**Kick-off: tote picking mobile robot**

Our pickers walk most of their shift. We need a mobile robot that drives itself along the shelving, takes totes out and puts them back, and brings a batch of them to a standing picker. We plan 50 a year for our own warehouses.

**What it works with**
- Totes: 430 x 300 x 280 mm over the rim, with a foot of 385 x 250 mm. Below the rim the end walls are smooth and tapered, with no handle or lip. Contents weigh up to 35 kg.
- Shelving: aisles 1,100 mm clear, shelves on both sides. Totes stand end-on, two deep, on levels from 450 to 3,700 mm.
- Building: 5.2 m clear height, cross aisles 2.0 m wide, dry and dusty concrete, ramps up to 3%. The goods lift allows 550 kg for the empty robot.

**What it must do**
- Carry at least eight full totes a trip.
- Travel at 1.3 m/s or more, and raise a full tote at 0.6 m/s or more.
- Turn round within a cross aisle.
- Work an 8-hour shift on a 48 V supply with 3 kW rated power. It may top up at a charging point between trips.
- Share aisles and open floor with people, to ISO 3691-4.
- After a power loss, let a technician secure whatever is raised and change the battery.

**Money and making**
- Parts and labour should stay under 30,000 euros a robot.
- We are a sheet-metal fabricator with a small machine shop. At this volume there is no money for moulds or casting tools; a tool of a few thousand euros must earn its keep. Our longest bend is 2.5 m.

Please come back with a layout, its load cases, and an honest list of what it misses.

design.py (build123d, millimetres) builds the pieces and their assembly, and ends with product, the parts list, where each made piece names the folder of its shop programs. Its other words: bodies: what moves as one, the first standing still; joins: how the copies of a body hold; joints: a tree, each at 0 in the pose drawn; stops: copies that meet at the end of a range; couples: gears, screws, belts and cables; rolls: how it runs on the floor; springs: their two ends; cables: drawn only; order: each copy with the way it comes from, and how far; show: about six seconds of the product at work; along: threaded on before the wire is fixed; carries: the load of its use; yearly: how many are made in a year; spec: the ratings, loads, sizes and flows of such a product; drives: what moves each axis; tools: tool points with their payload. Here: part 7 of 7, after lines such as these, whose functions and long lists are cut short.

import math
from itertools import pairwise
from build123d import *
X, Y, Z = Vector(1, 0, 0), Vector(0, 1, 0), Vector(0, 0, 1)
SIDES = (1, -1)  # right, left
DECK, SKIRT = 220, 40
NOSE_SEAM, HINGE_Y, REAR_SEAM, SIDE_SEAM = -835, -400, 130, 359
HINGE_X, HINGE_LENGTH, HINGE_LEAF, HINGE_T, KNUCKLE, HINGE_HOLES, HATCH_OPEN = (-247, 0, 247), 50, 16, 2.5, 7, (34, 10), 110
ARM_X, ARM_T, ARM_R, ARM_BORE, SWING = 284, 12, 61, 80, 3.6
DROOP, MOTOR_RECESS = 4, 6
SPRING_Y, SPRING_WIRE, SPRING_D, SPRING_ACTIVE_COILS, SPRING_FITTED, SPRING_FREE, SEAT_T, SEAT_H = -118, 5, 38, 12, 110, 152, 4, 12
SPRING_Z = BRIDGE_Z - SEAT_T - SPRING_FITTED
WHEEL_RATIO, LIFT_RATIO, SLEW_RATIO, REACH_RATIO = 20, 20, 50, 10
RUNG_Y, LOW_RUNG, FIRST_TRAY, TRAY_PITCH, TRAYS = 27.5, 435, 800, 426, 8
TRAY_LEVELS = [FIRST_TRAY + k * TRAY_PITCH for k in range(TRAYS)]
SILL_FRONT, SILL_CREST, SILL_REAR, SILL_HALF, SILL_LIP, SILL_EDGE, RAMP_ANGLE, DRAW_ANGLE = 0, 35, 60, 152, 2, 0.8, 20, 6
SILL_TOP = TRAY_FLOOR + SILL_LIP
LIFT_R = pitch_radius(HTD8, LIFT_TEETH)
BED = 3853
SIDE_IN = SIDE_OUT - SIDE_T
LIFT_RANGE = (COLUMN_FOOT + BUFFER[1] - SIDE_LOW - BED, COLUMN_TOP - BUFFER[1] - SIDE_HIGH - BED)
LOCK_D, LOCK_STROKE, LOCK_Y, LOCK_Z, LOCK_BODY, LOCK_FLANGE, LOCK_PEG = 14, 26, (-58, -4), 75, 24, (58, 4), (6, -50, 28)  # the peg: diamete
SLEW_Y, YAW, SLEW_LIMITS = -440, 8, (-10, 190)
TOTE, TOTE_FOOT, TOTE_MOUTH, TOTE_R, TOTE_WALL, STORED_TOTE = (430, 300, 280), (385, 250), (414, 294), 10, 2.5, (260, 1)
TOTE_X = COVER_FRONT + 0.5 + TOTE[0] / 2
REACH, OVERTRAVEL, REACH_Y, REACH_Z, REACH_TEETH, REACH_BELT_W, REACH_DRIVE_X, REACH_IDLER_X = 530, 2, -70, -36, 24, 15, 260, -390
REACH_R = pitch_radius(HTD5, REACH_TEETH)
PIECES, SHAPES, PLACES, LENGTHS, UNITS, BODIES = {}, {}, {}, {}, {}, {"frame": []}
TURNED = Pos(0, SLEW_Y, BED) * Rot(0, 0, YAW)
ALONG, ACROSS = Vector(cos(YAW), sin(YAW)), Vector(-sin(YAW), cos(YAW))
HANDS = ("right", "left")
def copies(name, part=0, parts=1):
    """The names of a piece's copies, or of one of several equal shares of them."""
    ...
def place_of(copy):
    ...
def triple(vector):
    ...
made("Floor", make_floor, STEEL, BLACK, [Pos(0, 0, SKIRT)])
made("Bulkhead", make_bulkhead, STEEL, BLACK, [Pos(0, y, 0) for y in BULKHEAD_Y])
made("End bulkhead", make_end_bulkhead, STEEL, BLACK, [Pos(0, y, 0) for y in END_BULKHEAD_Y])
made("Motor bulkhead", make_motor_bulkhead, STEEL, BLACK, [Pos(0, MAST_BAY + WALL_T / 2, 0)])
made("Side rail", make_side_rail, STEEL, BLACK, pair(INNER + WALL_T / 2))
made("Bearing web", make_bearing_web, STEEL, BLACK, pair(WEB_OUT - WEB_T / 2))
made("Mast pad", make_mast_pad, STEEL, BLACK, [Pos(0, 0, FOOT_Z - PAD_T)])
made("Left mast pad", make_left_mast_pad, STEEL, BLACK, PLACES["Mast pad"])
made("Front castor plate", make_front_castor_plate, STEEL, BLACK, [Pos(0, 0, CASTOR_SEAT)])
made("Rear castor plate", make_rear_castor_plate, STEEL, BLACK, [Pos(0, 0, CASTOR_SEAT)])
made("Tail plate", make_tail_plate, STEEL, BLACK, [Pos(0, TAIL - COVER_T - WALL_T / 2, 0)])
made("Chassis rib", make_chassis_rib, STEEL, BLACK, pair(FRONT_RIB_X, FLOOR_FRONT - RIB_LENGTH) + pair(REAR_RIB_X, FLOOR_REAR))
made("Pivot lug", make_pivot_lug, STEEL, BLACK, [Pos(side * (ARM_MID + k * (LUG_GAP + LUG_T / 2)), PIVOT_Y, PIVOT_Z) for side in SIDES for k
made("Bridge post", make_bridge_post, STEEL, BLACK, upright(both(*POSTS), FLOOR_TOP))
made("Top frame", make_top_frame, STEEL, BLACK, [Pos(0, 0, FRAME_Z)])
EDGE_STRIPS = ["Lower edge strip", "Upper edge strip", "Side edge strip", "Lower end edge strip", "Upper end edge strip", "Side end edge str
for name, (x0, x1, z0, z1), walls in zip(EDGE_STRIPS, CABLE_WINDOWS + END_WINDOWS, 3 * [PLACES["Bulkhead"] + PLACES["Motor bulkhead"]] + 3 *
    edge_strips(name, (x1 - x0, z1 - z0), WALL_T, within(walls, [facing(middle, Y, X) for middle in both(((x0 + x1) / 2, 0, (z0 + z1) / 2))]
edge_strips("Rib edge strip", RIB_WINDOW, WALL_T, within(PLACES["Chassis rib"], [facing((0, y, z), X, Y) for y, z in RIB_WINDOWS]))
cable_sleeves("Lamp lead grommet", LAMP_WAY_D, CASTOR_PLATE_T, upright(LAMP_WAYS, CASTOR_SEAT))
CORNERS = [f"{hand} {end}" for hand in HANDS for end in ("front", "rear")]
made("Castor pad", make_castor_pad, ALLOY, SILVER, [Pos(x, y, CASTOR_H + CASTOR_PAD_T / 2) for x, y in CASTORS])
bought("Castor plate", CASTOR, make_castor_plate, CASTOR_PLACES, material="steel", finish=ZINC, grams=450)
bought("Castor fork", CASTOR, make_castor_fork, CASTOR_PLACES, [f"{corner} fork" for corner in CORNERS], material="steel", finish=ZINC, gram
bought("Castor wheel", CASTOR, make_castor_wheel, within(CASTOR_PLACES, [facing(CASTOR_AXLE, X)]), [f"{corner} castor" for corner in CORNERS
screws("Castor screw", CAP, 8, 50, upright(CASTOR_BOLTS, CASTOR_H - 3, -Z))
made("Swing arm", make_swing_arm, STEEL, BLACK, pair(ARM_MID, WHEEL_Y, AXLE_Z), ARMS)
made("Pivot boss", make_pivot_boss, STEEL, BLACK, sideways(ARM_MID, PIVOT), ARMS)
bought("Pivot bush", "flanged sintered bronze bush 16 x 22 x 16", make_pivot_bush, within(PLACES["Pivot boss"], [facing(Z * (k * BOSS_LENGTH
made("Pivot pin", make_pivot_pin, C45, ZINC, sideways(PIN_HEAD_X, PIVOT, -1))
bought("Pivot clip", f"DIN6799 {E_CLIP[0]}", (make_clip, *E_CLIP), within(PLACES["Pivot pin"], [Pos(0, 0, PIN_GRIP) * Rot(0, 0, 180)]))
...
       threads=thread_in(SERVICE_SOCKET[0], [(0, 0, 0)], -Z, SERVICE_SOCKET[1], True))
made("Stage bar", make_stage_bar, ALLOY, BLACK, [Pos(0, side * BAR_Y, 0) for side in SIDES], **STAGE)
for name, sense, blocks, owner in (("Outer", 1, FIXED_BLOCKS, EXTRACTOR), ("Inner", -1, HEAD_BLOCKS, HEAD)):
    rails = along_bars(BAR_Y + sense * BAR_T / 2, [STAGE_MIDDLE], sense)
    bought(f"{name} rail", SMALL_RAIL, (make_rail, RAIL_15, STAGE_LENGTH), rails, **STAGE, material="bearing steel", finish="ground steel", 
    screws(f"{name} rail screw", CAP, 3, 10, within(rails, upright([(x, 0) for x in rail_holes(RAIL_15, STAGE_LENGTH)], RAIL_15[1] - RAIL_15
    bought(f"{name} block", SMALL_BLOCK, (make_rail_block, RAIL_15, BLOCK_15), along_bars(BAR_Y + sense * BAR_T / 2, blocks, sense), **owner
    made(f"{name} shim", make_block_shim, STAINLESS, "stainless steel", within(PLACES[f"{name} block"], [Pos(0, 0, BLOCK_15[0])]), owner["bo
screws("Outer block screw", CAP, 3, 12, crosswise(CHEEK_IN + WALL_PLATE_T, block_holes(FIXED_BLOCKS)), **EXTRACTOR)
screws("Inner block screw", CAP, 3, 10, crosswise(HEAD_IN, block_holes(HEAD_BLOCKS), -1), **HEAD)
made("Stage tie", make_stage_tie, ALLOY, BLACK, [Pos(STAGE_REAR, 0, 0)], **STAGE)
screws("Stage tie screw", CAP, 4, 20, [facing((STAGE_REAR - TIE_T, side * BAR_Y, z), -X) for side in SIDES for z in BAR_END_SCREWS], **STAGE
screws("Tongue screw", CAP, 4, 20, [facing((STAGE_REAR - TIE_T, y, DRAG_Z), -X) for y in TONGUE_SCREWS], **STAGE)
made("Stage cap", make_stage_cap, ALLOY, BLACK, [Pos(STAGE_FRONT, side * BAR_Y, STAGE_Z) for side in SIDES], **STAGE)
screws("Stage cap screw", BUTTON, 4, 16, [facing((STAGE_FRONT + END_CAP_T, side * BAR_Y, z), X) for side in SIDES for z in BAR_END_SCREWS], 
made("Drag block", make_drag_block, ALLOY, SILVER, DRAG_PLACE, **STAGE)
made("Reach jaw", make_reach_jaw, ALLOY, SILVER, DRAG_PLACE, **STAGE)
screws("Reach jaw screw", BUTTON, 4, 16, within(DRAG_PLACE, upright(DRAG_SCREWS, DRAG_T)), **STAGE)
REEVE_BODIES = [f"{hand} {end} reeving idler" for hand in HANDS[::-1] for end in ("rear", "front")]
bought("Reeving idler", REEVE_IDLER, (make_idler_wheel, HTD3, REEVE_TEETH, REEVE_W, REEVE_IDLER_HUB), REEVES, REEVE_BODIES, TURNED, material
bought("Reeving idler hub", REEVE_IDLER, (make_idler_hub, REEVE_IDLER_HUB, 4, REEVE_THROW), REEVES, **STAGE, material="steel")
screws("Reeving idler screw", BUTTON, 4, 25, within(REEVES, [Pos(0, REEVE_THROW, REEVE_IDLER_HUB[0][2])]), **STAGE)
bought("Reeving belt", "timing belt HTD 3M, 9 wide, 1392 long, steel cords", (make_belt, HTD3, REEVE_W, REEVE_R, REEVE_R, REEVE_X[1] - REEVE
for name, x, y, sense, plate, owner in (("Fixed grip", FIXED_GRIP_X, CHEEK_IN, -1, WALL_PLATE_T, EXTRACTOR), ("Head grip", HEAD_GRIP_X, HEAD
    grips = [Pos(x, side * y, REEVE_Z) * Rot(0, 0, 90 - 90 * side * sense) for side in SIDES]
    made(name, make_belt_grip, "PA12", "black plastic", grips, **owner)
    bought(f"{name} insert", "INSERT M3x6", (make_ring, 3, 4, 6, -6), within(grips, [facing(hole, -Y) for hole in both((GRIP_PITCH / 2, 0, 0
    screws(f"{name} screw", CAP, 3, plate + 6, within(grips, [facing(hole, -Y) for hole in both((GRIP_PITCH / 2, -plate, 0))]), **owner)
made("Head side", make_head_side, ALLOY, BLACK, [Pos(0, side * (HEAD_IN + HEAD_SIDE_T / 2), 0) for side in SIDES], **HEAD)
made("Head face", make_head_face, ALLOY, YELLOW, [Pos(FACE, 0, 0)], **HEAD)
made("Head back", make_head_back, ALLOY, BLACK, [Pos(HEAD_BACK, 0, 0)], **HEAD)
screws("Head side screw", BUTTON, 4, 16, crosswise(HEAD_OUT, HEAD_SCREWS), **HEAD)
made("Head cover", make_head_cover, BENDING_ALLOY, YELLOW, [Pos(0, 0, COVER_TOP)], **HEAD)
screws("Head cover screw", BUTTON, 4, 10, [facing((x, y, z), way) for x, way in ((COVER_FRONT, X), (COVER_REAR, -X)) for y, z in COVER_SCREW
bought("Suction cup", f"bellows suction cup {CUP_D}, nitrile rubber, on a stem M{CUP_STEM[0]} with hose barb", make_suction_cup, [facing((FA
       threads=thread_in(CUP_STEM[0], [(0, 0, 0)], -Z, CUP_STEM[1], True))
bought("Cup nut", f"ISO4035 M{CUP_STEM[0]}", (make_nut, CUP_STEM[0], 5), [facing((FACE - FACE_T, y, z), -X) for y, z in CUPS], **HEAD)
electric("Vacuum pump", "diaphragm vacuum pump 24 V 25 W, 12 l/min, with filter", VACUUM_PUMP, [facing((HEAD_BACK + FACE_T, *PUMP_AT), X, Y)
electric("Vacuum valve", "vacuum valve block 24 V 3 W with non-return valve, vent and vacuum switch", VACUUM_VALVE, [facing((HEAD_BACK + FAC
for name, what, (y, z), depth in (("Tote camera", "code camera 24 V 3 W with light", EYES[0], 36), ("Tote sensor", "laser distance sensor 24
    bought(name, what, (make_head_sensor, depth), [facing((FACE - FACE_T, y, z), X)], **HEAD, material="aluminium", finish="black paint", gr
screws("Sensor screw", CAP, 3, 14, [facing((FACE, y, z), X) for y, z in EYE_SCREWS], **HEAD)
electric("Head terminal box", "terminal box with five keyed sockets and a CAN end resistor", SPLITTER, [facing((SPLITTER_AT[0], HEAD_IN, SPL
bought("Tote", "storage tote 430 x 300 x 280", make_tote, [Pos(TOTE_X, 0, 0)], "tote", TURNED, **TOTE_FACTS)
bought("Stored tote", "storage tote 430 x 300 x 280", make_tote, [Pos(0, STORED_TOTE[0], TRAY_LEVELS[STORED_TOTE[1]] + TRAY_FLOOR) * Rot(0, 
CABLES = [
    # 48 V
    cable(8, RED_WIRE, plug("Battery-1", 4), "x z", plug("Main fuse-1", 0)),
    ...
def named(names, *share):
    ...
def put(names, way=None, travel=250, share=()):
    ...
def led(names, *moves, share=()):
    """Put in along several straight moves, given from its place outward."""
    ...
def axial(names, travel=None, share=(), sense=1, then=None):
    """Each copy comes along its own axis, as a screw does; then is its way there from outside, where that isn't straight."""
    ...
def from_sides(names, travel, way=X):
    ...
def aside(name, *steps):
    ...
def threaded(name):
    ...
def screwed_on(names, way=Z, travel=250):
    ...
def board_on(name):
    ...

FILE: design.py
def wheel_unit(k):
    hand, out, one = HANDS[k], X * SIDES[k], (k, 2)
    rings = "Wheel bearing outer ring, Wheel bearing inner ring"
    return [
        *aside(f"{hand} hub", put("Hub housing", share=one), put(rings, out, 30, (2 * k + 1, 4)), put("Axle spacer", -out, 60, one), put(rings, -out, 30, (2 * k, 4)),
               put("Wheel axle", out, 90, one), put("Axle circlip", -out, 20, one)),
        *aside(f"{hand} swing arm", put("Swing arm", share=one), put("Pivot boss", out, 60, one), axial("Pivot bush", 25, one), axial("Lower spring seat", 60, one), axial("Lower seat screw", share=one)),
        *aside(f"{hand} wheel unit", put(f"@{hand} swing arm"), put(f"@{hand} hub", out, 30), put("Wheel gearbox, Wheel gearbox output, Wheel gearbox input", -out, 60, one), axial("Hub housing screw", share=one),
               put("Wheel motor, Wheel motor rotor", -out, 50, one), axial("Wheel motor screw", share=one), axial("Wheel hub screw", 50, one)),
        *put(f"@{hand} wheel unit", Z), *axial("Pivot pin", 190, one, -1), *put("Pivot clip", Z, 170, one), *put("Wheel spring", Z, 150, one),
        *aside(f"{hand} bridge", put("Spring bridge", share=one), axial("Upper spring seat", 30, one), axial("Upper seat screw", share=one)),
        *put(f"@{hand} bridge", Z, 60), *axial("Stop washer", 60, one), *axial("Bridge screw, Stop bolt", share=one),
        *led("Drive wheel", out * 6, Z * 250, share=one), *axial("Wheel screw", 90, one),
    ]


def corner_light(k):
    lens, hand = ("Front lens", "Rear lens")[k // 2], (k % 2, 2)
    return [*aside(f"light {k + 1}", put(lens, share=hand), put("Corner lamp", Z, 30, (k, 4))), *led("Lens spacer", X * -SIDES[k % 2] * 2, Z * -150, share=(k, 4)),
            *put(f"@light {k + 1}", X * SIDES[k % 2], 150), *axial("Lens screw", share=(k, 4))]


def stage_arm(k):
    one, out = (k, 2), ACROSS * SIDES[k]
    return aside(f"stage arm {k + 1}", put("Stage bar", share=one), put("Outer rail", out, 30, one), put("Inner rail", -out, 30, one), axial("Outer rail screw, Inner rail screw", share=one),
                 put("Outer block", ALONG, 230, one), put("Inner block", -ALONG, 230, one), put("Stage cap", ALONG, 20, one), axial("Stage cap screw", share=one),
                 put("Reeving idler, Reeving idler hub", Z, 30, one), axial("Reeving idler screw", share=one))


def belt_grips(name, way):
    return [step for k, side in enumerate(SIDES) for step in aside(f"{name} {k + 1}", put(name, share=(k, 2)), axial(f"{name} insert", 15, (k, 2))) + put(f"@{name} {k + 1}", way, 60)] + axial(f"{name} screw")


def deck_operator(name):
    """The head goes into the top frame, and its contacts come through the rear bay."""
    return put(name, Z, 40) + led(f"{name} contacts", Z * -15, Y * -70, Z * 120)


def lidar(k, travel):
    return put("Lidar, Lidar cap", Z, 30, (k, 2)) + axial("Lidar screw", travel, (k, 2))


def safety_scanner(k):
    one = (k, 2)
    return [*aside(f"scanner {k + 1}", put("Scanner hanger", share=one), put("Safety scanner", Z, 110, one), axial("Safety scanner screw", share=one)),
            *put(f"@scanner {k + 1}", -Z, 160), *axial("Scanner hanger screw", 160, one)]


ORDER = [
    # the chassis is welded
    *put("Floor"), *put("Pivot lug", Z), *put("Bridge post", Z), *put("Bulkhead, End bulkhead, Motor bulkhead", Z), *put("Bearing web", Z), *put("Mast pad, Left mast pad", Z), *from_sides("Side rail", 30),
    *put("Front castor plate, Rear castor plate", Z), *put("Chassis rib", Z), *put("Tail plate", Y, 30), *put("Top frame", Z, 30),
    *[step for name in (*EDGE_STRIPS, "Rib edge strip") for step in threaded(name)], *put("Lamp lead grommet, Scanner lead grommet", -Z, 30), *led("Lower stay eye", Y * 20, Z * 80), *axial("Stay screw", then=Z * 80),
    *[step for k in range(4) for step in corner_light(k)],
    *put("Castor pad", -Z), *put("Castor plate, Castor fork, Castor wheel", -Z), *axial("Castor screw", 160), *wheel_unit(0), *wheel_unit(1),
    # the lift drive
    *aside("lift drive", put("Lift gearbox, Lift gearbox output, Lift gearbox input"), put("Lift motor, Lift motor rotor, Lift brake lever", Y, 50), axial("Lift motor screw"), axial("Lift hub screw", 50)), *put("@lift drive", Z), *axial("Lift gearbox screw"),
    *aside("cross shaft", put("Cross shaft"), put("Shaft key", Z, 20, (1, 3))), *put("@cross shaft", X, 850),
    *from_sides("Shaft bearing, Shaft bearing ring", 150), *axial("Shaft bearing washer", 150), *axial("Shaft bearing screw, Shaft bearing grub screw"),
    *led("Shaft key", Z * 8, X * 100, share=(0, 3)), *led("Shaft key", Z * 8, X * -100, share=(2, 3)), *axial("Lift pulley", 100), *axial("Lift pulley screw"),
    # the bay is fitted out on the bench, and hung in above it
    *aside("bay", put("Bay pan"), put("Resistor lead grommet", -Z, 20), screwed_on("Braking resistor", Z, 80), axial("Braking resistor nut", 20),
           led("Conduit well", Z * 2, Y * -100), axial("Conduit well screw"), axial("Conduit well nut", 20)),
    *put("@bay", Z, 200), *axial("Bay pan screw"),
    # the electrics of the base
    *deck_operator("Isolator"), *deck_operator("Push button"), *put("Stop button contacts", Y, 250, (1, 2)), *put("Stop button", Z, 40, (1, 2)), *lidar(1, 200),
    *put("Brake button", Y, 30), *led("Brake button contacts", Y * -20, Z * -150), *put("Charging contacts", Y, 30), *axial("Charging contacts screw", then=Z * -150),
    *safety_scanner(0), *safety_scanner(1),
    *screwed_on("Battery, Main fuse, Charge fuse, Contactor, Precharge resistor, Precharge relay, Base drive, Computer, Safety controller, Network switch, Converter, Floor camera"), *board_on("Power board"), *board_on("Base board"),
    # the mast is joined in a jig, from rungs sawn as one set, and bolted down
    *aside("mast", put("Rung"), put("Tray nut", X, 500), from_sides("Gusset nut", 50), put("Right column", X, 30), put("Left column", -X, 30), axial("Rung screw", 80),
           put("Gusset", Y, 80), axial("Gusset rung screw", 40, then=Y * 100), axial("Gusset column screw", 45, then=Y * 100), put("Lift rail", -Y, 60), axial("Lift rail screw", 30, then=Y * -100), put("Foot plate", -Z, 30), axial("Column screw"),
           put("Trunk grommet, Stop lead grommet", -Z, 30), axial("Lower buffer"), put("Lift block", Z, 650), screwed_on("Limit switch", X, 40)),
    *put("Foot dowel", Z, 60), *put("@mast", Z, 100), *axial("Foot screw"),
    # the carriage
    *put("Carriage side", -Y, 150), *axial("Lift block screw"), *screwed_on("Limit vane", X, 60), *put("Lock housing, Lock bolt", -X, 40), *axial("Lock screw"),
    *aside("slew drive", put("Slew gearbox, Slew gearbox output, Slew gearbox input"), put("Slew motor, Slew motor rotor", -X, 50), axial("Slew motor screw"), axial("Slew hub screw", 40), put("Slew pinion", Z, 40), axial("Slew pinion screw", 30)),
    *aside("carriage", put("Carriage tube"), from_sides("Tube end", 20), put("Fork arm", -Y, 30), put("Ring plate, Gear shelf", -Z, 50), put("Slip ring bar", -Z, 30), threaded("Fork edge strip"),
           put("Tube grommet", Y, 100), screwed_on("Carriage junction box", -Y, 30), put("Elbow flange, Elbow", Y, 30), axial("Elbow screw", 50),
           put("Slew outer ring, Slew inner ring", Z, 60), axial("Outer ring screw"), put("@slew drive", Z, 100), axial("Slew gearbox screw"),
           screwed_on("Slew drive", -X, 150), screwed_on("Slew mark switch", Z, 60), put("Slew pulley", Z, 40), threaded("Slew belt"), screwed_on("Slew guard", Z, 40)),
    *put("@carriage", -Y, 150), *put("Carriage shim", -Y, 150), *axial("Carriage dowel", 32), *axial("Carriage screw"),
    # the mast head and the lift belts
    *aside("mast head", put("Head base"), put("Head cheek", Z, 30), put("Head tie", Z, 130), put("Head cap", Z, 30), put("Eye boss", Z, 30), axial("Upper buffer, Beam post")),
    *put("@mast head", Z, 60), *axial("Head screw"),
    *[step for k, hand in enumerate(HANDS) for step in aside(f"{hand} idler", put("Lift idler", share=(k, 2)), *[put("Idler bearing outer ring, Idler bearing inner ring", X * SIDES[k] * sense, 30, (2 * k + n, 4)) for n, sense in enumerate(SIDES)])
      + led(f"@{hand} idler", Z * 3, Y * -130)],
    *put("Idler spacer", -Y, 80), *axial("Idler axle", 130), *axial("Jack screw"), *threaded("Lift belt"),
    *from_sides("Lift jaw", 100), *put("Clamp plate", -Y, 30), *axial("Clamp plate screw, Lift jaw screw"),
    # the extractor
    *aside("reach drive", put("Motor bracket"), put("Reach gearbox, Reach gearbox output, Reach gearbox input", ACROSS, 50), axial("Reach gearbox screw"),
           put("Reach motor, Reach motor rotor", ACROSS, 50), axial("Reach motor screw"), axial("Reach hub screw", 40), put("Reach pulley", -ACROSS, 40), axial("Reach pulley screw", 30)),
    *aside("reach idler", put("Idler bracket"), put("Reach idler, Reach idler hub", -ACROSS, 20), axial("Reach idler screw")),
    *aside("extractor", put("Extractor base"), put("Extractor wall", Z, 30), put("@reach drive", Z), put("Stop post", Z, 100), axial("Wall screw"), axial("Reach buffer", then=Z * 150), put("@reach idler", Z), axial("Idler bracket washer", 20), axial("Idler bracket screw"),
           threaded("Reach belt"), led("Reach jaw", Z * -6, ACROSS * -45, Z * 150), put("Drag block", Z, 120), axial("Reach jaw screw"),
           axial("Slew stop, Service socket", 30), axial("Slew stop screw, Bed post"), screwed_on("Reach drive, Tilt switch, Shelf camera, Fixed chain end"), board_on("Extractor board")),
    *put("@extractor", Z, 60), *axial("Inner ring screw"), *put("Slip ring, Slip ring rotor", Z), *axial("Slip ring screw, Slip ring rotor screw", 150), *screwed_on("Bed", Z, 120),
    *stage_arm(0), *stage_arm(1),
    *aside("telescope", put("Head face, Head back"), from_sides("Head side", 20, ACROSS), axial("Head side screw"), belt_grips("Head grip", Z),
           put("@stage arm 1", ACROSS, 60), put("@stage arm 2", -ACROSS, 60), put("Inner shim", -Z, 80), axial("Inner block screw"),
           led("Head terminal box", ACROSS * -15, Z * 150), axial("Head terminal box screw", 30, then=Z * 150),
           led("Vacuum pump, Vacuum valve", ALONG * 10, Z * 150), axial("Vacuum pump screw, Vacuum valve screw", then=Z * 150), axial("Suction cup", 40), axial("Cup nut", 25), screwed_on("Head chain end", -ALONG, 30),
           put("Tote camera, Tote sensor", -ALONG, 30), axial("Sensor screw"), put("Stage tie", -ALONG, 20), axial("Stage tie screw")),
    *put("@telescope", Z), *put("Outer shim", Z, 70), *axial("Outer block screw, Tongue screw"), *belt_grips("Fixed grip", Z), *threaded("Reeving belt"),
    *put("Head cover", Z, 50), *axial("Head cover screw"),
    *from_sides("Side panel", 60, ACROSS), *axial("Side panel screw"), *screwed_on("Front panel", ALONG, 30),
    *aside("rear", put("Rear panel"), screwed_on("Rear plate", -ALONG, 20), axial("Rear plate nut", 20)), *put("@rear", -ALONG, 100), *screwed_on("Rear strip", -ALONG, 20),
    # the carriage's housing slides over the slew drive from the front, and four screws from below hold it
    *aside("housing", put("Carriage housing"), put("Housing post", Z, 80), axial("Housing post screw"), screwed_on("Housing lid", Z, 30)),
    *led("@housing", Y * -30, X * -20, Y * -600), *axial("Carriage housing screw"),
    # the covers of the base
    *put("Right side cover", X, 80), *put("Left side cover", -X, 80), *axial("Side cover screw"),
    *aside("nose", put("Nose cover"), put("Window tape", Y, 120), put("Scanner window", Y, 120), lidar(0, 20), put("Stop button", Z, 40, (0, 2)), put("Stop button contacts", -Z, 40, (0, 2))),
    *led("@nose", Y * -3, Z * 250),
    *aside("hatch", put("Hatch"), put("Middle panel", Z, 20), put("Hatch stiffener", -Z, 30), axial("Stiffener screw"), axial("Upper stay eye, Stiffener nut", 25),
           put("Flush pull", Z, 30), axial("Pull screw"), axial("Pull nut", 25), put("Hinge, Hinge leaf", Z, 20), axial("Hinge leaf screw"), axial("Hinge leaf nut", 25)),
    *led("@hatch", Z * 120, Y * -1100), *axial("Hinge screw, Deck screw, Bay rim post"), *led("Bay rim", Z * 40, Y * -400), *axial("Bay rim screw", then=Y * -300),
    # braces, trays and the covers of the mast
    *put("Brace shoe", Z, 80), *axial("Shoe screw"),
    *[step for k, hand in enumerate(HANDS) for step in aside(f"{hand} brace", put("Brace", share=(k, 2)), put("Strap nut", BRACE_WAY, 250, (k, 2))) + put(f"@{hand} brace", Y + Z, 150)],
    *axial("Brace bolt"), *axial("Brace nut", 20), *put("Brace strap", Y, 200), *axial("Strap brace screw, Strap column screw"),
    *[step for k in range(TRAYS) for step in aside(f"tray {k + 1}", put("Tray", share=(k, TRAYS)), put("Tray rib", -Z, 20, (k, TRAYS))) + put(f"@tray {k + 1}", Y, 100)],
    *led("Tray sill", Z * 50, Y * 500), *axial("Tray screw", 60, then=Y * 500),
    *screwed_on("Antenna arm, Mast junction box, Trunk tie", Y, 60), *axial("Antenna, Antenna nut", 30),
    *put("Right lower cover, Right upper cover", X, 80), *put("Left lower cover, Left upper cover", -X, 80), *axial("Column cover screw"), *from_sides("Stop box, Stop box head", 30), *axial("Stop box screw"),
    *aside("beam", put("Beam cover"), from_sides("Beam end", 20)), *put("@beam", Z, 150), *axial("Eye bolt, Beam screw"),
    # the covers over the electrics go on last, and come off first
    *led("Rear cover", Z * 80, Y * 700),

    *[step for k, side in enumerate(SIDES) for step in aside(f"strip {k + 1}", put("Deck strip", share=(k, 2)), axial("Strip stud", share=(k, 2)), axial("Strip nut", 25, (k, 2)))
      + led(f"@strip {k + 1}", Z * 55, X * (-150 * side), Y * 700)],
    *axial("Rear cover screw", 60, then=Y * 500), *axial("Strip screw", 30),
    *led("Stored tote", Z * 50, Y * 500), *put("Tote", Z, 120),
]


# ================================================================ joins, joints and drives
def joined(first, second, kind):
    """Each copy of the one piece with its own copy of the other."""
    ones, others = copies(first), copies(second)
    count = max(len(ones), len(others))
    return [[ones[k * len(ones) // count], others[k * len(others) // count], kind] for k in range(count)]


def welded(*pairs):
    return [join for first, second in pairs for join in joined(first, second, "weld")]


JOINS = [
    # MIG fillet welds
    *welded(*[(name, "Floor") for name in ("Bulkhead", "End bulkhead", "Motor bulkhead", "Side rail", "Bearing web", "Pivot lug", "Bridge post")]),
    *welded(("Front castor plate", "Side rail"), ("Rear castor plate", "Side rail"), ("Tail plate", "Rear castor plate"), ("Tail plate", "Top frame"), ("Top frame", "Side rail"), ("Top frame", "Bulkhead"), ("Top frame", "End bulkhead")),
    *[[bulkhead, rail, "weld"] for bulkhead in named("Bulkhead, End bulkhead, Motor bulkhead") for rail in copies("Side rail")],
    *[[rib, f"{end} castor plate-1", "weld"] for k, end in enumerate(("Front", "Rear")) for rib in copies("Chassis rib", k, 2)],
    ["Front castor plate-1", "End bulkhead-1", "weld"], ["Rear castor plate-1", "End bulkhead-2", "weld"],
    *[[pad, other, "weld"] for k, pad in enumerate(named("Mast pad, Left mast pad"), 1) for other in (f"Bearing web-{k}", f"Side rail-{k}", "Bulkhead-2", "Motor bulkhead-1")],
    *welded(("Pivot boss", "Swing arm"), ("Head cheek", "Head base"), ("Head cheek", "Head cap"), ("Head tie", "Head base"), ("Eye boss", "Head cap")),
    *welded(("Tube end", "Carriage tube"), ("Fork arm", "Carriage tube"), ("Ring plate", "Fork arm"), ("Gear shelf", "Fork arm"), ("Slip ring bar", "Fork arm")),
    # TIG stitches
    *welded(("Tray rib", "Tray"), ("Beam end", "Beam cover")),
    *joined("Pivot bush", "Pivot boss", "press"), *joined("Foot dowel", "Mast pad", "press"), *joined("Carriage dowel", "Tube end", "press"),
    *joined("Wheel bearing outer ring", "Hub housing", "press"), *joined("Wheel bearing inner ring", "Wheel axle", "press"),
    *joined("Idler bearing outer ring", "Lift idler", "press"),
    *joined("Fixed grip insert", "Fixed grip", "press"), *joined("Head grip insert", "Head grip", "press"),
    *joined("Trunk grommet", "Foot plate", "glue"), *joined("Stop lead grommet", "Foot plate", "glue"), *joined("Tube grommet", "Carriage tube", "glue"), *joined("Resistor lead grommet", "Bay pan", "glue"),
    *[[grommet, f"{end} castor plate-1", "glue"] for k, end in enumerate(("Front", "Rear")) for grommet in named("Lamp lead grommet, Scanner lead grommet", k, 2)],
    *[[lamp, lens, "glue"] for lamp, lens in zip(copies("Corner lamp"), named("Front lens, Rear lens"))],
    # an elastic bond: the foam tape lets the pane grow in the warm
    *joined("Window tape", "Nose cover", "glue"), *joined("Window tape", "Scanner window", "glue"),
    ["Stored tote-1", f"Tray-{STORED_TOTE[1] + 1}", "rests"],
]


def joint(name, kind, on, copy, axis, moves=None, **more):
    return {"name": name, "type": kind, "on": on, "moves": moves or name, "at": triple(place_of(copy).position), "axis": triple(axis), **more}


REACH_RANGE = [-OVERTRAVEL, REACH + OVERTRAVEL]
JOINTS = [
    *[each for k, hand in enumerate(HANDS) for each in (
        joint(f"{hand} arm", "hinge", "frame", f"Pivot boss-{k + 1}", X, range=[-DROOP, SWING]),
        joint(f"{hand} wheel", "hinge", f"{hand} arm", f"Wheel gearbox-{k + 1}", X),
        joint(f"{hand} wheel rotor", "hinge", f"{hand} arm", f"Wheel motor-{k + 1}", X),
        joint(f"{hand} lift idler", "hinge", "frame", f"Lift idler-{k + 1}", X))],
    *[each for k, corner in enumerate(CORNERS) for each in (
        joint(f"{corner} fork", "hinge", "frame", f"Castor fork-{k + 1}", Z),
        joint(f"{corner} castor", "hinge", f"{corner} fork", f"Castor wheel-{k + 1}", X))],
    # the hinges' friction, 13.5 N m, holds the hatch, 12 N m, wherever it is let go
    {**joint("hatch", "hinge", "frame", "Hinge-2", -X, range=[0, HATCH_OPEN], holds_by=["Hinge-2", "Hinge leaf-2"]), "at": [0, HINGE_Y, DECK + KNUCKLE / 2]},
    joint("lift", "slide", "frame", "Lift block-1", Z, "carriage", range=list(LIFT_RANGE)),
    joint("lift shaft", "hinge", "frame", "Cross shaft-1", X),
    joint("lift rotor", "hinge", "frame", "Lift motor-1", Y),
    {**joint("lock bolt", "slide", "carriage", "Lock bolt-1", Y, range=[0, LOCK_STROKE], holds_by=["Lock housing-1", "Lock bolt-1"]), "at": [SIDE_IN - LOCK_BODY / 2, sum(LOCK_Y) / 2, BED + LOCK_Z]},
    joint("elbow", "hinge", "carriage", "Elbow-1", Y, slack=True),
    # the controller ends the slew; the stop sleeve meets the fork arms a degree further on
    joint("slew", "hinge", "carriage", "Slew inner ring-1", Z, "extractor", range=[limit - YAW for limit in SLEW_LIMITS]),
    joint("slew pinion", "hinge", "carriage", "Slew pinion-1", Z),
    joint("slew rotor", "hinge", "carriage", "Slew motor-1", X),
    joint("reach", "slide", "extractor", "Outer block-1", ALONG, "stage", range=REACH_RANGE),
    joint("reach pulley", "hinge", "extractor", "Reach pulley-1", ACROSS),
    joint("reach rotor", "hinge", "extractor", "Reach motor-1", ACROSS),
    joint("reach idler", "hinge", "extractor", "Reach idler-1", ACROSS),
    *[joint(body, "hinge", "stage", copy, Z) for body, copy in zip(REEVE_BODIES, copies("Reeving idler"))],
    joint("head", "slide", "stage", "Inner block-1", ALONG, range=REACH_RANGE),
    # the tote only lies on the bed; the head's suction cups hold its end wall
    joint("tote", "slide", "extractor", "Tote-1", ALONG, range=[0, 2 * REACH], loose=True),
]


def geared(rotor, output, ratio, axis, k=1):
    return {"follows": rotor, "drive": output, "ratio": ratio, "between": [f"{axis} gearbox input-{k}", f"{axis} gearbox output-{k}"], "unit": True}


def belted(follows, drive, between, belt, **more):
    return {"follows": follows, "drive": drive, "between": between, "belt": belt, **more}


COUPLES = [
    *[geared(f"{hand} wheel rotor", f"{hand} wheel", WHEEL_RATIO, "Wheel", k + 1) for k, hand in enumerate(HANDS)],
    belted("lift shaft", "lift", ["Lift pulley-1", "Lift jaw-1"], "Lift belt-1", ratio=round(-math.degrees(1 / LIFT_R), 4)),
    geared("lift rotor", "lift shaft", LIFT_RATIO, "Lift"),
    *[belted(f"{hand} lift idler", "lift shaft", [f"Lift idler-{k + 1}", f"Lift pulley-{k + 1}"], f"Lift belt-{k + 1}") for k, hand in enumerate(HANDS)],
    belted("slew pinion", "slew", ["Slew pinion-1", "Slew pulley-1"], "Slew belt-1"),
    geared("slew rotor", "slew pinion", SLEW_RATIO, "Slew"),
    belted("reach pulley", "reach", ["Reach pulley-1", "Reach jaw-1"], "Reach belt-1", ratio=round(math.degrees(1 / REACH_R), 4)),
    geared("reach rotor", "reach pulley", REACH_RATIO, "Reach"),
    belted("reach idler", "reach pulley", ["Reach idler-1", "Reach pulley-1"], "Reach belt-1"),
    # each reeving belt is fast to the extractor outside and to the head inside, so the head gains as much again as the stage
    belted("head", "reach", ["Head grip-1", "Reeving idler hub-1"], "Reeving belt-1", ratio=1),
    *[belted(REEVE_BODIES[2 * k + 1], REEVE_BODIES[2 * k], copies("Reeving idler", k, 2)[::-1], f"Reeving belt-{k + 1}") for k in range(2)],
]
STORE_LEVEL, STORE_PUSH = TRAY_LEVELS[4] + SILL_TOP - BED, (STORED_TOTE[0] - SLEW_Y - TOTE_X) / 2

def placed(name):
    make, *sizes = SHAPES[name]
    piece = make(*sizes)
    return [place * piece for place in PLACES[name]]


if __name__ == "__main__":
    assembly = Compound(children=[
        *placed("Floor"),  # Floor
        *placed("Bulkhead"),  # Bulkhead
        *placed("End bulkhead"),  # End bulkhead
        *placed("Motor bulkhead"),  # Motor bulkhead
        *placed("Side rail"),  # Side rail
        *placed("Bearing web"),  # Bearing web
        *placed("Mast pad"),  # Mast pad
        *placed("Left mast pad"),  # Left mast pad
        *placed("Front castor plate"),  # Front castor plate
        *placed("Rear castor plate"),  # Rear castor plate
        *placed("Tail plate"),  # Tail plate
        *placed("Chassis rib"),  # Chassis rib
        *placed("Pivot lug"),  # Pivot lug
        *placed("Bridge post"),  # Bridge post
        *placed("Top frame"),  # Top frame
        *placed("Lower edge strip"),  # Lower edge strip
        *placed("Upper edge strip"),  # Upper edge strip
        *placed("Side edge strip"),  # Side edge strip
        *placed("Lower end edge strip"),  # Lower end edge strip
        *placed("Upper end edge strip"),  # Upper end edge strip
        *placed("Side end edge strip"),  # Side end edge strip
        *placed("Rib edge strip"),  # Rib edge strip
        *placed("Lamp lead grommet"),  # Lamp lead grommet
        *placed("Castor pad"),  # Castor pad
        *placed("Castor plate"),  # Castor plate
        *placed("Castor fork"),  # Castor fork
        *placed("Castor wheel"),  # Castor wheel
        *placed("Castor screw"),  # Castor screw
        *placed("Swing arm"),  # Swing arm
        *placed("Pivot boss"),  # Pivot boss
        *placed("Pivot bush"),  # Pivot bush
        *placed("Pivot pin"),  # Pivot pin
        *placed("Pivot clip"),  # Pivot clip
        *placed("Hub housing"),  # Hub housing
        *placed("Wheel bearing outer ring"),  # Wheel bearing outer ring
        *placed("Wheel bearing inner ring"),  # Wheel bearing inner ring
        *placed("Axle spacer"),  # Axle spacer
        *placed("Wheel axle"),  # Wheel axle
        *placed("Axle circlip"),  # Axle circlip
        *placed("Drive wheel"),  # Drive wheel
        *placed("Wheel screw"),  # Wheel screw
        *placed("Wheel gearbox"),  # Wheel gearbox
        *placed("Wheel gearbox output"),  # Wheel gearbox output
        *placed("Wheel gearbox input"),  # Wheel gearbox input
        *placed("Wheel hub screw"),  # Wheel hub screw
        *placed("Hub housing screw"),  # Hub housing screw
        *placed("Wheel motor"),  # Wheel motor
        *placed("Wheel motor rotor"),  # Wheel motor rotor
        *placed("Wheel motor screw"),  # Wheel motor screw
        *placed("Lower spring seat"),  # Lower spring seat
        *placed("Lower seat screw"),  # Lower seat screw
        *placed("Wheel spring"),  # Wheel spring
        *placed("Upper spring seat"),  # Upper spring seat
        *placed("Upper seat screw"),  # Upper seat screw
        *placed("Spring bridge"),  # Spring bridge
        *placed("Bridge screw"),  # Bridge screw
        *placed("Stop washer"),  # Stop washer
        *placed("Stop bolt"),  # Stop bolt
        *placed("Lift gearbox"),  # Lift gearbox
        *placed("Lift gearbox output"),  # Lift gearbox output
        *placed("Lift gearbox input"),  # Lift gearbox input
        *placed("Lift hub screw"),  # Lift hub screw
        *placed("Lift gearbox screw"),  # Lift gearbox screw
        *placed("Lift motor"),  # Lift motor
        *placed("Lift motor rotor"),  # Lift motor rotor
        *placed("Lift motor screw"),  # Lift motor screw
        *placed("Lift brake lever"),  # Lift brake lever
        *placed("Cross shaft"),  # Cross shaft
        *placed("Shaft key"),  # Shaft key
        *placed("Shaft bearing"),  # Shaft bearing
        *placed("Shaft bearing ring"),  # Shaft bearing ring
        *placed("Shaft bearing grub screw"),  # Shaft bearing grub screw
        *placed("Shaft bearing washer"),  # Shaft bearing washer
        *placed("Shaft bearing screw"),  # Shaft bearing screw
        *placed("Lift pulley"),  # Lift pulley
        *placed("Lift pulley screw"),  # Lift pulley screw
        *placed("Lift belt"),  # Lift belt
        *placed("Battery"),  # Battery
        *placed("Battery screw"),  # Battery screw
        *placed("Main fuse"),  # Main fuse
        *placed("Main fuse screw"),  # Main fuse screw
        *placed("Charge fuse"),  # Charge fuse
        *placed("Charge fuse screw"),  # Charge fuse screw
        *placed("Contactor"),  # Contactor
        *placed("Contactor screw"),  # Contactor screw
        *placed("Precharge resistor"),  # Precharge resistor
        *placed("Precharge resistor screw"),  # Precharge resistor screw
        *placed("Precharge relay"),  # Precharge relay
        *placed("Precharge relay screw"),  # Precharge relay screw
        *placed("Base drive"),  # Base drive
        *placed("Base drive screw"),  # Base drive screw
        *placed("Computer"),  # Computer
        *placed("Computer screw"),  # Computer screw
        *placed("Safety controller"),  # Safety controller
        *placed("Safety controller screw"),  # Safety controller screw
        *placed("Network switch"),  # Network switch
        *placed("Network switch screw"),  # Network switch screw
        *placed("Converter"),  # Converter
        *placed("Converter screw"),  # Converter screw
        *placed("Bay pan"),  # Bay pan
        *placed("Bay pan screw"),  # Bay pan screw
        *placed("Braking resistor"),  # Braking resistor
        *placed("Braking resistor screw"),  # Braking resistor screw
        *placed("Braking resistor nut"),  # Braking resistor nut
        *placed("Resistor lead grommet"),  # Resistor lead grommet
        *placed("Floor camera"),  # Floor camera
        *placed("Floor camera screw"),  # Floor camera screw
        *placed("Power board standoff"),  # Power board standoff
        *placed("Power board"),  # Power board
        *placed("Power board screw"),  # Power board screw
        *placed("Base board standoff"),  # Base board standoff
        *placed("Base board"),  # Base board
        *placed("Base board screw"),  # Base board screw
        *placed("Front lens"),  # Front lens
        *placed("Rear lens"),  # Rear lens
        *placed("Corner lamp"),  # Corner lamp
        *placed("Lens spacer"),  # Lens spacer
        *placed("Lens screw"),  # Lens screw
        *placed("Right side cover"),  # Right side cover
        *placed("Left side cover"),  # Left side cover
        *placed("Side cover screw"),  # Side cover screw
        *placed("Nose cover"),  # Nose cover
        *placed("Rear cover"),  # Rear cover
        *placed("Deck strip"),  # Deck strip
        *placed("Rear cover screw"),  # Rear cover screw
        *placed("Strip screw"),  # Strip screw
        *placed("Strip stud"),  # Strip stud
        *placed("Strip nut"),  # Strip nut
        *placed("Middle panel"),  # Middle panel
        *placed("Deck screw"),  # Deck screw
        *placed("Hatch"),  # Hatch
        *placed("Hatch stiffener"),  # Hatch stiffener
        *placed("Stiffener screw"),  # Stiffener screw
        *placed("Upper stay eye"),  # Upper stay eye
        *placed("Stiffener nut"),  # Stiffener nut
        *placed("Lower stay eye"),  # Lower stay eye
        *placed("Stay screw"),  # Stay screw
        *placed("Hinge"),  # Hinge
        *placed("Hinge leaf"),  # Hinge leaf
        *placed("Hinge screw"),  # Hinge screw
        *placed("Hinge leaf screw"),  # Hinge leaf screw
        *placed("Hinge leaf nut"),  # Hinge leaf nut
        *placed("Flush pull"),  # Flush pull
        *placed("Pull screw"),  # Pull screw
        *placed("Pull nut"),  # Pull nut
        *placed("Conduit well"),  # Conduit well
        *placed("Conduit well screw"),  # Conduit well screw
        *placed("Conduit well nut"),  # Conduit well nut
        *placed("Bay rim post"),  # Bay rim post
        *placed("Bay rim"),  # Bay rim
        *placed("Bay rim screw"),  # Bay rim screw
        *placed("Lidar"),  # Lidar
        *placed("Lidar cap"),  # Lidar cap
        *placed("Lidar screw"),  # Lidar screw
        *placed("Scanner hanger"),  # Scanner hanger
        *placed("Scanner hanger screw"),  # Scanner hanger screw
        *placed("Safety scanner"),  # Safety scanner
        *placed("Safety scanner screw"),  # Safety scanner screw
        *placed("Scanner lead grommet"),  # Scanner lead grommet
        *placed("Scanner window"),  # Scanner window
        *placed("Window tape"),  # Window tape
        *placed("Stop button"),  # Stop button
        *placed("Stop button contacts"),  # Stop button contacts
        *placed("Push button"),  # Push button
        *placed("Push button contacts"),  # Push button contacts
        *placed("Brake button"),  # Brake button
        *placed("Brake button contacts"),  # Brake button contacts
        *placed("Isolator"),  # Isolator
        *placed("Isolator contacts"),  # Isolator contacts
        *placed("Charging contacts"),  # Charging contacts
        *placed("Charging contacts screw"),  # Charging contacts screw
        *placed("Right column"),  # Right column
        *placed("Left column"),  # Left column
        *placed("Rung"),  # Rung
        *placed("Rung screw"),  # Rung screw
        *placed("Gusset"),  # Gusset
        *placed("Gusset nut"),  # Gusset nut
        *placed("Gusset rung screw"),  # Gusset rung screw
        *placed("Gusset column screw"),  # Gusset column screw
        *placed("Foot plate"),  # Foot plate
        *placed("Trunk grommet"),  # Trunk grommet
        *placed("Stop lead grommet"),  # Stop lead grommet
        *placed("Column screw"),  # Column screw
        *placed("Foot dowel"),  # Foot dowel
        *placed("Foot screw"),  # Foot screw
        *placed("Lift rail"),  # Lift rail
        *placed("Lift rail screw"),  # Lift rail screw
        *placed("Lower buffer"),  # Lower buffer
        *placed("Upper buffer"),  # Upper buffer
        *placed("Limit switch"),  # Limit switch
        *placed("Limit switch screw"),  # Limit switch screw
        *placed("Tray"),  # Tray
        *placed("Tray rib"),  # Tray rib
        *placed("Tray sill"),  # Tray sill
        *placed("Tray nut"),  # Tray nut
        *placed("Tray screw"),  # Tray screw
        *placed("Brace shoe"),  # Brace shoe
        *placed("Shoe screw"),  # Shoe screw
        *placed("Brace"),  # Brace
        *placed("Brace bolt"),  # Brace bolt
        *placed("Brace nut"),  # Brace nut
        *placed("Brace strap"),  # Brace strap
        *placed("Strap nut"),  # Strap nut
        *placed("Strap brace screw"),  # Strap brace screw
        *placed("Strap column screw"),  # Strap column screw
        *placed("Antenna arm"),  # Antenna arm
        *placed("Antenna arm screw"),  # Antenna arm screw
        *placed("Antenna"),  # Antenna
        *placed("Antenna nut"),  # Antenna nut
        *placed("Mast junction box"),  # Mast junction box
        *placed("Trunk tie"),  # Trunk tie
        *placed("Trunk tie screw"),  # Trunk tie screw
        *placed("Mast junction box screw"),  # Mast junction box screw
        *placed("Head base"),  # Head base
        *placed("Head cheek"),  # Head cheek
        *placed("Head cap"),  # Head cap
        *placed("Eye boss"),  # Eye boss
        *placed("Head tie"),  # Head tie
        *placed("Head screw"),  # Head screw
        *placed("Lift idler"),  # Lift idler
        *placed("Idler bearing outer ring"),  # Idler bearing outer ring
        *placed("Idler bearing inner ring"),  # Idler bearing inner ring
        *placed("Idler spacer"),  # Idler spacer
        *placed("Idler axle"),  # Idler axle
        *placed("Jack screw"),  # Jack screw
        *placed("Right lower cover"),  # Right lower cover
        *placed("Right upper cover"),  # Right upper cover
        *placed("Left lower cover"),  # Left lower cover
        *placed("Left upper cover"),  # Left upper cover
        *placed("Column cover screw"),  # Column cover screw
        *placed("Stop box"),  # Stop box
        *placed("Stop box head"),  # Stop box head
        *placed("Stop box screw"),  # Stop box screw
        *placed("Beam cover"),  # Beam cover
        *placed("Beam end"),  # Beam end
        *placed("Beam post"),  # Beam post
        *placed("Beam screw"),  # Beam screw
        *placed("Eye bolt"),  # Eye bolt
        *placed("Lift block"),  # Lift block
        *placed("Carriage side"),  # Carriage side
        *placed("Lift block screw"),  # Lift block screw
        *placed("Limit vane"),  # Limit vane
        *placed("Limit vane screw"),  # Limit vane screw
        *placed("Lock housing"),  # Lock housing
        *placed("Lock bolt"),  # Lock bolt
        *placed("Lock screw"),  # Lock screw
        *placed("Clamp plate"),  # Clamp plate
        *placed("Lift jaw"),  # Lift jaw
        *placed("Lift jaw screw"),  # Lift jaw screw
        *placed("Clamp plate screw"),  # Clamp plate screw
        *placed("Carriage tube"),  # Carriage tube
        *placed("Tube end"),  # Tube end
        *placed("Carriage shim"),  # Carriage shim
        *placed("Fork arm"),  # Fork arm
        *placed("Fork edge strip"),  # Fork edge strip
        *placed("Ring plate"),  # Ring plate
        *placed("Gear shelf"),  # Gear shelf
        *placed("Slip ring bar"),  # Slip ring bar
        *placed("Carriage dowel"),  # Carriage dowel
        *placed("Carriage screw"),  # Carriage screw
        *placed("Slew outer ring"),  # Slew outer ring
        *placed("Outer ring screw"),  # Outer ring screw
        *placed("Slew gearbox"),  # Slew gearbox
        *placed("Slew gearbox output"),  # Slew gearbox output
        *placed("Slew gearbox input"),  # Slew gearbox input
        *placed("Slew hub screw"),  # Slew hub screw
        *placed("Slew gearbox screw"),  # Slew gearbox screw
        *placed("Slew motor"),  # Slew motor
        *placed("Slew motor rotor"),  # Slew motor rotor
        *placed("Slew motor screw"),  # Slew motor screw
        *placed("Slew pinion"),  # Slew pinion
        *placed("Slew pinion screw"),  # Slew pinion screw
        *placed("Slew belt"),  # Slew belt
        *placed("Slew mark switch"),  # Slew mark switch
        *placed("Slew mark switch screw"),  # Slew mark switch screw
        *placed("Slip ring"),  # Slip ring
        *placed("Slip ring screw"),  # Slip ring screw
        *placed("Slew guard"),  # Slew guard
        *placed("Slew guard screw"),  # Slew guard screw
        *placed("Carriage housing"),  # Carriage housing
        *placed("Housing post"),  # Housing post
        *placed("Housing post screw"),  # Housing post screw
        *placed("Housing lid"),  # Housing lid
        *placed("Housing lid screw"),  # Housing lid screw
        *placed("Carriage housing screw"),  # Carriage housing screw
        *placed("Slew drive"),  # Slew drive
        *placed("Slew drive screw"),  # Slew drive screw
        *placed("Carriage junction box"),  # Carriage junction box
        *placed("Carriage junction box screw"),  # Carriage junction box screw
        *placed("Tube grommet"),  # Tube grommet
        *placed("Elbow flange"),  # Elbow flange
        *placed("Elbow"),  # Elbow
        *placed("Elbow screw"),  # Elbow screw
        *placed("Slew inner ring"),  # Slew inner ring
        *placed("Slew pulley"),  # Slew pulley
        *placed("Extractor base"),  # Extractor base
        *placed("Inner ring screw"),  # Inner ring screw
        *placed("Slip ring rotor"),  # Slip ring rotor
        *placed("Slip ring rotor screw"),  # Slip ring rotor screw
        *placed("Slew stop"),  # Slew stop
        *placed("Slew stop screw"),  # Slew stop screw
        *placed("Extractor wall"),  # Extractor wall
        *placed("Motor bracket"),  # Motor bracket
        *placed("Stop post"),  # Stop post
        *placed("Reach buffer"),  # Reach buffer
        *placed("Wall screw"),  # Wall screw
        *placed("Reach gearbox"),  # Reach gearbox
        *placed("Reach gearbox output"),  # Reach gearbox output
        *placed("Reach gearbox input"),  # Reach gearbox input
        *placed("Reach hub screw"),  # Reach hub screw
        *placed("Reach gearbox screw"),  # Reach gearbox screw
        *placed("Reach motor"),  # Reach motor
        *placed("Reach motor rotor"),  # Reach motor rotor
        *placed("Reach motor screw"),  # Reach motor screw
        *placed("Reach pulley"),  # Reach pulley
        *placed("Reach pulley screw"),  # Reach pulley screw
        *placed("Idler bracket"),  # Idler bracket
        *placed("Idler bracket washer"),  # Idler bracket washer
        *placed("Idler bracket screw"),  # Idler bracket screw
        *placed("Reach idler"),  # Reach idler
        *placed("Reach idler hub"),  # Reach idler hub
        *placed("Reach idler screw"),  # Reach idler screw
        *placed("Reach belt"),  # Reach belt
        *placed("Reach drive"),  # Reach drive
        *placed("Reach drive screw"),  # Reach drive screw
        *placed("Tilt switch"),  # Tilt switch
        *placed("Tilt switch screw"),  # Tilt switch screw
        *placed("Shelf camera"),  # Shelf camera
        *placed("Shelf camera screw"),  # Shelf camera screw
        *placed("Fixed chain end"),  # Fixed chain end
        *placed("Fixed chain end screw"),  # Fixed chain end screw
        *placed("Head chain end"),  # Head chain end
        *placed("Head chain end screw"),  # Head chain end screw
        *placed("Extractor board standoff"),  # Extractor board standoff
        *placed("Extractor board"),  # Extractor board
        *placed("Extractor board screw"),  # Extractor board screw
        *placed("Bed post"),  # Bed post
        *placed("Bed"),  # Bed
        *placed("Bed screw"),  # Bed screw
        *placed("Side panel"),  # Side panel
        *placed("Side panel screw"),  # Side panel screw
        *placed("Rear panel"),  # Rear panel
        *placed("Front panel"),  # Front panel
        *placed("Front panel screw"),  # Front panel screw
        *placed("Rear plate"),  # Rear plate
        *placed("Rear plate screw"),  # Rear plate screw
        *placed("Rear plate nut"),  # Rear plate nut
        *placed("Rear strip"),  # Rear strip
        *placed("Rear strip screw"),  # Rear strip screw
        *placed("Service socket"),  # Service socket
        *placed("Stage bar"),  # Stage bar
        *placed("Outer rail"),  # Outer rail
        *placed("Outer rail screw"),  # Outer rail screw
        *placed("Outer block"),  # Outer block
        *placed("Outer shim"),  # Outer shim
        *placed("Inner rail"),  # Inner rail
        *placed("Inner rail screw"),  # Inner rail screw
        *placed("Inner block"),  # Inner block
        *placed("Inner shim"),  # Inner shim
        *placed("Outer block screw"),  # Outer block screw
        *placed("Inner block screw"),  # Inner block screw
        *placed("Stage tie"),  # Stage tie
        *placed("Stage tie screw"),  # Stage tie screw
        *placed("Tongue screw"),  # Tongue screw
        *placed("Stage cap"),  # Stage cap
        *placed("Stage cap screw"),  # Stage cap screw
        *placed("Drag block"),  # Drag block
        *placed("Reach jaw"),  # Reach jaw
        *placed("Reach jaw screw"),  # Reach jaw screw
        *placed("Reeving idler"),  # Reeving idler
        *placed("Reeving idler hub"),  # Reeving idler hub
        *placed("Reeving idler screw"),  # Reeving idler screw
        *placed("Reeving belt"),  # Reeving belt
        *placed("Fixed grip"),  # Fixed grip
        *placed("Fixed grip insert"),  # Fixed grip insert
        *placed("Fixed grip screw"),  # Fixed grip screw
        *placed("Head grip"),  # Head grip
        *placed("Head grip insert"),  # Head grip insert
        *placed("Head grip screw"),  # Head grip screw
        *placed("Head side"),  # Head side
        *placed("Head face"),  # Head face
        *placed("Head back"),  # Head back
        *placed("Head side screw"),  # Head side screw
        *placed("Head cover"),  # Head cover
        *placed("Head cover screw"),  # Head cover screw
        *placed("Suction cup"),  # Suction cup
        *placed("Cup nut"),  # Cup nut
        *placed("Vacuum pump"),  # Vacuum pump
        *placed("Vacuum pump screw"),  # Vacuum pump screw
        *placed("Vacuum valve"),  # Vacuum valve
        *placed("Vacuum valve screw"),  # Vacuum valve screw
        *placed("Tote camera"),  # Tote camera
        *placed("Tote sensor"),  # Tote sensor
        *placed("Sensor screw"),  # Sensor screw
        *placed("Head terminal box"),  # Head terminal box
        *placed("Head terminal box screw"),  # Head terminal box screw
        *placed("Tote"),  # Tote
        *placed("Stored tote"),  # Stored tote
    ])

product = {
    "name": "Tote picking mobile robot",
    "yearly": 50,
    "pieces": PIECES,
    "bodies": BODIES,
    "joins": JOINS,
    "joints": JOINTS,
    "couples": COUPLES,
    "stops": [
        *[stop for k, hand in enumerate(HANDS) for stop in (
            {"joint": f"{hand} arm", "at": SWING, "between": [f"Swing arm-{k + 1}", f"Stop bolt-{k + 1}"]},
            {"joint": f"{hand} arm", "at": -DROOP, "between": [f"Swing arm-{k + 1}", "Floor-1"]})],
        # the two wire stays come taut here, and take the hand's force off the hinges' stops
        {"joint": "hatch", "at": HATCH_OPEN, "between": ["Hinge leaf-2", "Hinge-2"]},
        {"joint": "lift", "at": LIFT_RANGE[0], "between": ["Carriage side-1", "Lower buffer-1"]},
        {"joint": "lift", "at": LIFT_RANGE[1], "between": ["Carriage side-1", "Upper buffer-1"]},
        *[{"joint": "lock bolt", "at": end, "between": ["Lock bolt-1", "Lock housing-1"]} for end in (0, LOCK_STROKE)],
        *[{"joint": "reach", "at": end, "between": ["Drag block-1", buffer]} for end, buffer in zip(REACH_RANGE, copies("Reach buffer"))],
    ],
    "springs": [{"copy": f"Wheel spring-{k + 1}", "from": [f"{hand} arm", [*SPRINGS[k], SPRING_Z]], "to": ["frame", [*SPRINGS[k], SPRING_Z + SPRING_FITTED]]} for k, hand in enumerate(HANDS)],
    "rolls": {"along": [0, -1, 0], "wheels": [[f"{hand} wheel", f"Drive wheel-{k + 1}"] for k, hand in enumerate(HANDS)] + [[f"{corner} castor", f"Castor wheel-{k + 1}"] for k, corner in enumerate(CORNERS)]},
    # at the joint: the motor's torque times the ratio, less the losses of gears and belts; the drives limit the current to what belts and gears bear
    "drives": [
        *[{"joint": f"{hand} wheel", "by": [f"Wheel motor-{k + 1}", f"Wheel motor rotor-{k + 1}"], "rated": 45, "peak": 120, "speed": 860, "brake": True} for k, hand in enumerate(HANDS)],
        {"joint": "lift", "by": ["Lift motor-1", "Lift motor rotor-1"], "rated": 1270, "peak": 3000, "speed": 700, "brake": True},
        {"joint": "slew", "by": ["Slew motor-1", "Slew motor rotor-1"], "rated": 45, "peak": 70, "speed": 90, "brake": True},
        {"joint": "reach", "by": ["Reach motor-1", "Reach motor rotor-1"], "rated": 300, "peak": 400, "speed": 200},
    ],
    "tools": [{"on": "Bed-1", "at": triple((TURNED * Pos(TOTE_X, 0, 0)).position), "payload_kg": 35}],
    "carries": [{"on": [tray], "newtons": 360} for tray in copies("Tray")] + [{"on": ["Bed-1"], "newtons": 360}],
    "cables": CABLES,
    "order": ORDER,
    "show": [
        {"move": {"roll": 500, "lift": STORE_LEVEL}, "seconds": 2},
        {"move": {"slew": 90 - YAW}, "seconds": 1},
        {"move": {"reach": STORE_PUSH, "tote": 2 * STORE_PUSH}, "seconds": 1.4},
        {"move": {"lift": STORE_LEVEL - SILL_LIP}, "seconds": 0.4},
        {"move": {"reach": 0}, "seconds": 1.4},
    ],
    "spec": {"grams": 450000, "volts": 48, "watts": 3000, "run_hours": 8},
}
